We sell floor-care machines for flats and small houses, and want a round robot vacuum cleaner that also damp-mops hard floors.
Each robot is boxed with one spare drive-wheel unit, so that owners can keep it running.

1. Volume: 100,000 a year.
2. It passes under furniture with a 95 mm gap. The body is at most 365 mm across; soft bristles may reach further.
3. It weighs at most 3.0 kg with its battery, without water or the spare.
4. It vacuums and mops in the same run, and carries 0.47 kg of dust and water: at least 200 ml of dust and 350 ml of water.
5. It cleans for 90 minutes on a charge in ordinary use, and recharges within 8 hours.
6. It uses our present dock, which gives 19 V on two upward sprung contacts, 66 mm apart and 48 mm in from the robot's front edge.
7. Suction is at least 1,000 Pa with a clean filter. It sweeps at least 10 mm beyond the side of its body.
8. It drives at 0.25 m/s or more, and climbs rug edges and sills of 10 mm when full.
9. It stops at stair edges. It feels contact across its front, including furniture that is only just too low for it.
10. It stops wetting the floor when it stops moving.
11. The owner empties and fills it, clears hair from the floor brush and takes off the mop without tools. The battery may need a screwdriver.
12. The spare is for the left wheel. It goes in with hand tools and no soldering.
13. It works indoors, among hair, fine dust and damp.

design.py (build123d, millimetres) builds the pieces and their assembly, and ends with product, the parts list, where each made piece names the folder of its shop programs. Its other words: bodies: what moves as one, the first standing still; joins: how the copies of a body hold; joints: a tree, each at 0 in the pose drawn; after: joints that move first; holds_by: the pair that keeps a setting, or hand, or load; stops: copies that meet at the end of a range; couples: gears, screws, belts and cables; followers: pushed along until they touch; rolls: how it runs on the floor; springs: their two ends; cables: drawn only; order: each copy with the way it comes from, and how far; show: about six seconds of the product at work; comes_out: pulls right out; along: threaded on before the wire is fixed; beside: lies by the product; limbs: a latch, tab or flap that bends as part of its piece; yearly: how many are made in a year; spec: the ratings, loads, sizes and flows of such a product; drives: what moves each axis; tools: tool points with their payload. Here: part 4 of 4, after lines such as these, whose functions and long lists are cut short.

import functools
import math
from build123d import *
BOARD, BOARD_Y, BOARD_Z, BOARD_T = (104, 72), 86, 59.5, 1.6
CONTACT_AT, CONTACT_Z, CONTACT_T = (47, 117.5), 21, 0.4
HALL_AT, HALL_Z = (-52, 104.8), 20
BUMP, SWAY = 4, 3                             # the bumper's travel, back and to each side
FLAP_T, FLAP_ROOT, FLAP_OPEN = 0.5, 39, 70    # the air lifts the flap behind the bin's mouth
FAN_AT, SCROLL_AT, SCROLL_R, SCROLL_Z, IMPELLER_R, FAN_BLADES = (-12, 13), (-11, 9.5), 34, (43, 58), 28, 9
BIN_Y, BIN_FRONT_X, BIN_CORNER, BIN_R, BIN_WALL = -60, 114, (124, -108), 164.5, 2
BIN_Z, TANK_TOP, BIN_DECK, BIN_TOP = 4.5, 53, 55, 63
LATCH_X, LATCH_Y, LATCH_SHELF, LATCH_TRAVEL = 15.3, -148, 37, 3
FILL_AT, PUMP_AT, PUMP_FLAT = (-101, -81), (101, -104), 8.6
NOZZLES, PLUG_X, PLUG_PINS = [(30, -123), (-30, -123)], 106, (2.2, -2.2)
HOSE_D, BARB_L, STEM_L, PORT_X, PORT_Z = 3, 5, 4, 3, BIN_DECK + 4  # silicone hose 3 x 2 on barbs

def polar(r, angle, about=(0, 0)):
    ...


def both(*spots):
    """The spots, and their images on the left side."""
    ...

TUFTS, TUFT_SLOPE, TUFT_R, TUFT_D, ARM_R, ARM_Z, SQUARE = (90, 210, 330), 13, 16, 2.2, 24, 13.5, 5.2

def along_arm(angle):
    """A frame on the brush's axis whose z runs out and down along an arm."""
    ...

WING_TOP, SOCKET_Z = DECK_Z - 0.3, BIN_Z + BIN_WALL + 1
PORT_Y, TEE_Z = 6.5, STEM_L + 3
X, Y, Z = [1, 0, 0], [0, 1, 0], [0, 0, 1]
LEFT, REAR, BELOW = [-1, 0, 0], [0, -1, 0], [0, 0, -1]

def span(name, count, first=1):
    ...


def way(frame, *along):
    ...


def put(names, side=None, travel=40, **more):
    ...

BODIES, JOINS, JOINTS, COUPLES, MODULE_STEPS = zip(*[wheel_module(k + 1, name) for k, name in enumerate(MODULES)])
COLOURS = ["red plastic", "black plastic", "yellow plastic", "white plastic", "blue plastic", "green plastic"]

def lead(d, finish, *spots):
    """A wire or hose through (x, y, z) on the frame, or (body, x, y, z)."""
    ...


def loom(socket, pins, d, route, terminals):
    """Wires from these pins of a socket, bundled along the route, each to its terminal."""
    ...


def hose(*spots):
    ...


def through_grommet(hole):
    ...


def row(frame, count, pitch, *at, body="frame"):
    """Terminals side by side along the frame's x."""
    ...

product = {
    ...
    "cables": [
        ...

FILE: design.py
        *loom("hall", (1, 3, 2), 0.7, [(-17, 124, 68), (-36, 124, 52), (-52, 111, 32)], row(Pos(*HALL_AT), 3, 1.2, -7, 0, HALL_Z + BOARD_T + 2.2)),
        *[wire for pin, (x, y) in zip((1, 3), both(CONTACT_AT)) for wire in
          loom("charge", (pin,), 1.2, [(36, 124, 69), (34, 125, 56), (0.7 * x, 119, 44), (0.95 * x, y + 5, 30)], [(x, y + 6, CONTACT_Z + CONTACT_T)])],
        *[lead(0.8, colour, ("bin", PLUG_X + x, BIN_Y - 5.2, BIN_DECK + 2.5), ("bin", 110 + x / 2, -80, BIN_DECK + 3), ("bin", 110 + x / 2, -95, PORT_Z), ("bin", *polar(7.5, 25 - 4 * x, PUMP_AT), PORT_Z))
          for colour, x in zip(COLOURS, PLUG_PINS)],
        hose((PUMP_AT[0] + PORT_X, PUMP_AT[1] + PORT_Y + BARB_L, PORT_Z), (103.7, -89.4, 58.7), (102.3, -83.3, 56.3), (98.7, -76.9, 52.6), (92.2, -73.1, 50.2), *through_grommet(1),
             (80.5, -72.7, 49.3), (76, -72.7, 45.5), (74, -73, 39), (74, -78, 22), (74, -90, BIN_Z + BIN_WALL + 2)),
        hose((PUMP_AT[0] - PORT_X, PUMP_AT[1] + PORT_Y + BARB_L, PORT_Z), (98.3, -89.5, 58.7), (99, -84.5, 56.4), (96.9, -80.2, 52.7), (91.6, -77.6, 50.3), *through_grommet(0),
             (80.5, -78, 49.7), (76, -81.8, 48.8), (74, -88.5, 47.5), (74, -106, 44), (68, -119, 42), (54, -123, 41), (40, -123, 39.5), (32.5, -123, 34),
             (*NOZZLES[0], SOCKET_Z + 18), (*NOZZLES[0], SOCKET_Z + TEE_Z + 2 + BARB_L)),
        hose((NOZZLES[0][0] - 0.9 - BARB_L, NOZZLES[0][1], SOCKET_Z + TEE_Z), (19, -123, 14.7), (4, -123, 20.5), (-10, -123, 31), (-20, -123, 34), (-27.5, -123, 29.5),
             (*NOZZLES[1], SOCKET_Z + 14), (*NOZZLES[1], SOCKET_Z + STEM_L + 1 + BARB_L)),
    ],
    "order": [
        *[step for module in MODULE_STEPS for step in module],
        {"group": "caster", "steps": [put("Caster fork-1"), put("Caster stem-1", Z), put("Caster roller-1", BELOW), put("Caster pin-1", X)]},
        {"group": "end stop", "steps": [put("End stop-1"), put("Idle bush-1", LEFT)]},
        {"group": "roller", "steps": [put("Roller core-1"), put([*span("Roller blade", 3), *span("Brush strip", 3)], X, 160), put("Roller cap-1", X), put("Roller cap-2", LEFT),
                                      put("@end stop", LEFT), put("Roller pin-1", LEFT)]},
        {"group": "roller motor", "steps": [put(["Roller motor-1", "Roller motor rotor-1"]), put("Motor pinion-4", X)]},

        {"group": "roller gearbox", "steps": [put("Roller gear case-1"), put(span("Roller gear pin", 2), X), put(["Roller bearing-1", "Roller bearing inner ring-1"], X),
                                              put("@roller motor", LEFT), put(span("Motor screw", 2, 7), X), put("Drive gear-1", X), put("Idler gear-1", X), put("First gear-4", X)]},
        {"group": "roller unit", "steps": [put("Roller housing-1"), put("@roller", BELOW), put("@roller gearbox", X, 60), put("Roller gear cover-1", X), put(span("Gearbox screw", 3), X)]},
        {"group": "fan", "steps": [put("Fan scroll-1"), put(["Fan motor-1", "Fan motor rotor-1"], BELOW), put(span("Motor screw", 2, 9), Z), put("Impeller-1", Z), put("Duct-1", Z),
                                   put(span("Duct screw", 3), Z), put("Duct lid-1", Z), put("Duct seal-1", REAR)]},
        {"group": "touch board", "steps": [put("Touch board-1"), put("Touch spring-1", Z)]},
        {"group": "top", "steps": [put("Top shell-1"), put(["Gloss plate-1", "Oval panel-1"], Z), put(["Oval trim-1", *span("Light pipe", 3)], Z),
                                   put("@touch board", BELOW, 60), put(["WiFi module-1", *span("Infrared eye", 3)], BELOW, 60),
                                   put([*span("Top board screw", 3), *span("Eye screw", 3)], BELOW, 60)]},
        {"group": "bumper", "steps": [put("Bumper-1"), put("Visor-1", Y)]},
        {"group": "guard", "steps": [put("Roller guard-1"), put("Guard lip-1", BELOW)]},
        *[{"group": f"brush {n}", "steps": [put(f"Brush hub-{n}"), *[put(f"Tuft-{3 * n - 2 + k}", way(along_arm(a), 0, 0, 1)) for k, a in enumerate(TUFTS)]]} for n in (1, 2)],
        {"group": "bin", "steps": [put("Bin body-1"), put(["Hose tee-1", "Hose nipple-1", "Hose grommet-1"], Z, 60), put("Mouth flap-1", path=[[0, -3, 0], [0, -3, 50]]),
                                   put("Mouth seal-1", Y), put("Tank deck-1", Z), put(["Lid seal-1", "Pump-1"], Z),
                                   put(["Pad block-1", *span("Tank pad", 2)], Z), put("Screen-1", Z), put("Filter-1", Z), put(["Bin lid-1", "Bin handle-1"], Z), put("Bin top-1", Z),
                                   put("Pump cover-1", Z), put(span("Cover screw", 3), Z), put("Latch spring-1", Z), put("Latch-1", Z), put("Latch plate-1", Z), put(span("Latch screw", 2), Z),
                                   put("Fill plug-1", Z), *[put([f"Hook tape-{n}", f"Loop tape-{n}"], BELOW) for n in range(1, 6)], put("Mop-1", BELOW)]},
        {"group": "door", "steps": [put("Battery door-1"), put("Battery pad-1", Z)]},
        put("Chassis-1"),
        put([*span("Cliff sensor", 4), *span("Charging plate", 2), "Hall sensor-1"], Z, 70),
        put(["Tank connector-1", *span("Tank pin", 2)], Z), put(["Battery socket-1", *span("Battery pin", 3)], Z),
        put([*span("Cliff screw", 4), *span("Contact screw", 2), "Hall screw-1"], Z, 70),
        put("Power switch-1", BELOW),
        put(span("Bumper spring", 2), Z, 60), put(span("Spring screw", 2), Z, 60),
        *[put([f"Side gearmotor-{n}", f"Side gearmotor output-{n}"], Z, 70) for n in (1, 2)], put(span("Gearmotor screw", 4), Z, 70),
        *[put([f"Microswitch-{n}", f"Microswitch lever-{n}"], Z, 60) for n in range(1, 5)],
        put("@caster", BELOW), put("Caster clip-1", path=[[-8, 0, 0], [0, 0, 50]]),
        put("@roller unit", path=[[0, 0.5, 0], [0, 0.5, 8], [0, 0, 80]]), put(span("Housing screw", 4), Z, 70),
        put("@fan", Z, 70), put(span("Fan screw", 2), BELOW, 50),
        put("@left module", BELOW, 80), put("@right module", BELOW, 80), put(span("Bracket screw", 6), BELOW),
        put(span("Wheel spring", 2), Y, 110),
        put("Main board-1", Z), put(span("Board screw", 4), Z),
        put("@bin", REAR, 130),
        put("@top", Z, 70), put(span("Shell screw", 4), BELOW, 70),
        put("@bumper", path=[[0, 0, 8], [0, 180, 8]]), put("Retaining ring-1", BELOW), put(span("Ring screw", 4), BELOW),
        put("Battery-1", BELOW, 50), put("@door", BELOW), put(span("Door screw", 2), BELOW),
        put("@guard", BELOW), put("@brush 1", BELOW), put("@brush 2", BELOW), put(span("Brush screw", 2), BELOW),
        put("@spare module", Z, 60),
    ],
    "show": [
        {"move": {"roll": 90, "left brush": 720, "right brush": 720, "roller": 1440, "fan": 3600}, "seconds": 2, "steady": True},
        {"move": {"bumper": BUMP}, "seconds": 0.3},
        {"move": {"bumper": 0, "roll": 0, "left brush": 1260, "right brush": 1260, "roller": 2520, "fan": 6300}, "seconds": 1.5},
        {"move": {"latch": LATCH_TRAVEL}, "seconds": 0.3},
        {"move": {"bin": 130}, "seconds": 1},
        {"move": {"lid": 94}, "seconds": 0.8},
    ],
    # 25 W and 1.5 h are the mean of a run, which an aged pack still gives; with fan and all drives at their rating it takes 39 W, and a new pack runs 1.25 h
    "spec": {"grams": 2790, "volts": 14.4, "watts": 25, "run_hours": 1.5,
             "flows": [{"of": "air", "in": [0, -54, 31], "out": [SCROLL_AT[0] - 42, SCROLL_AT[1] - 25, sum(SCROLL_Z) / 2], "open": {"flap": FLAP_OPEN}, "bore": 4}]},
}
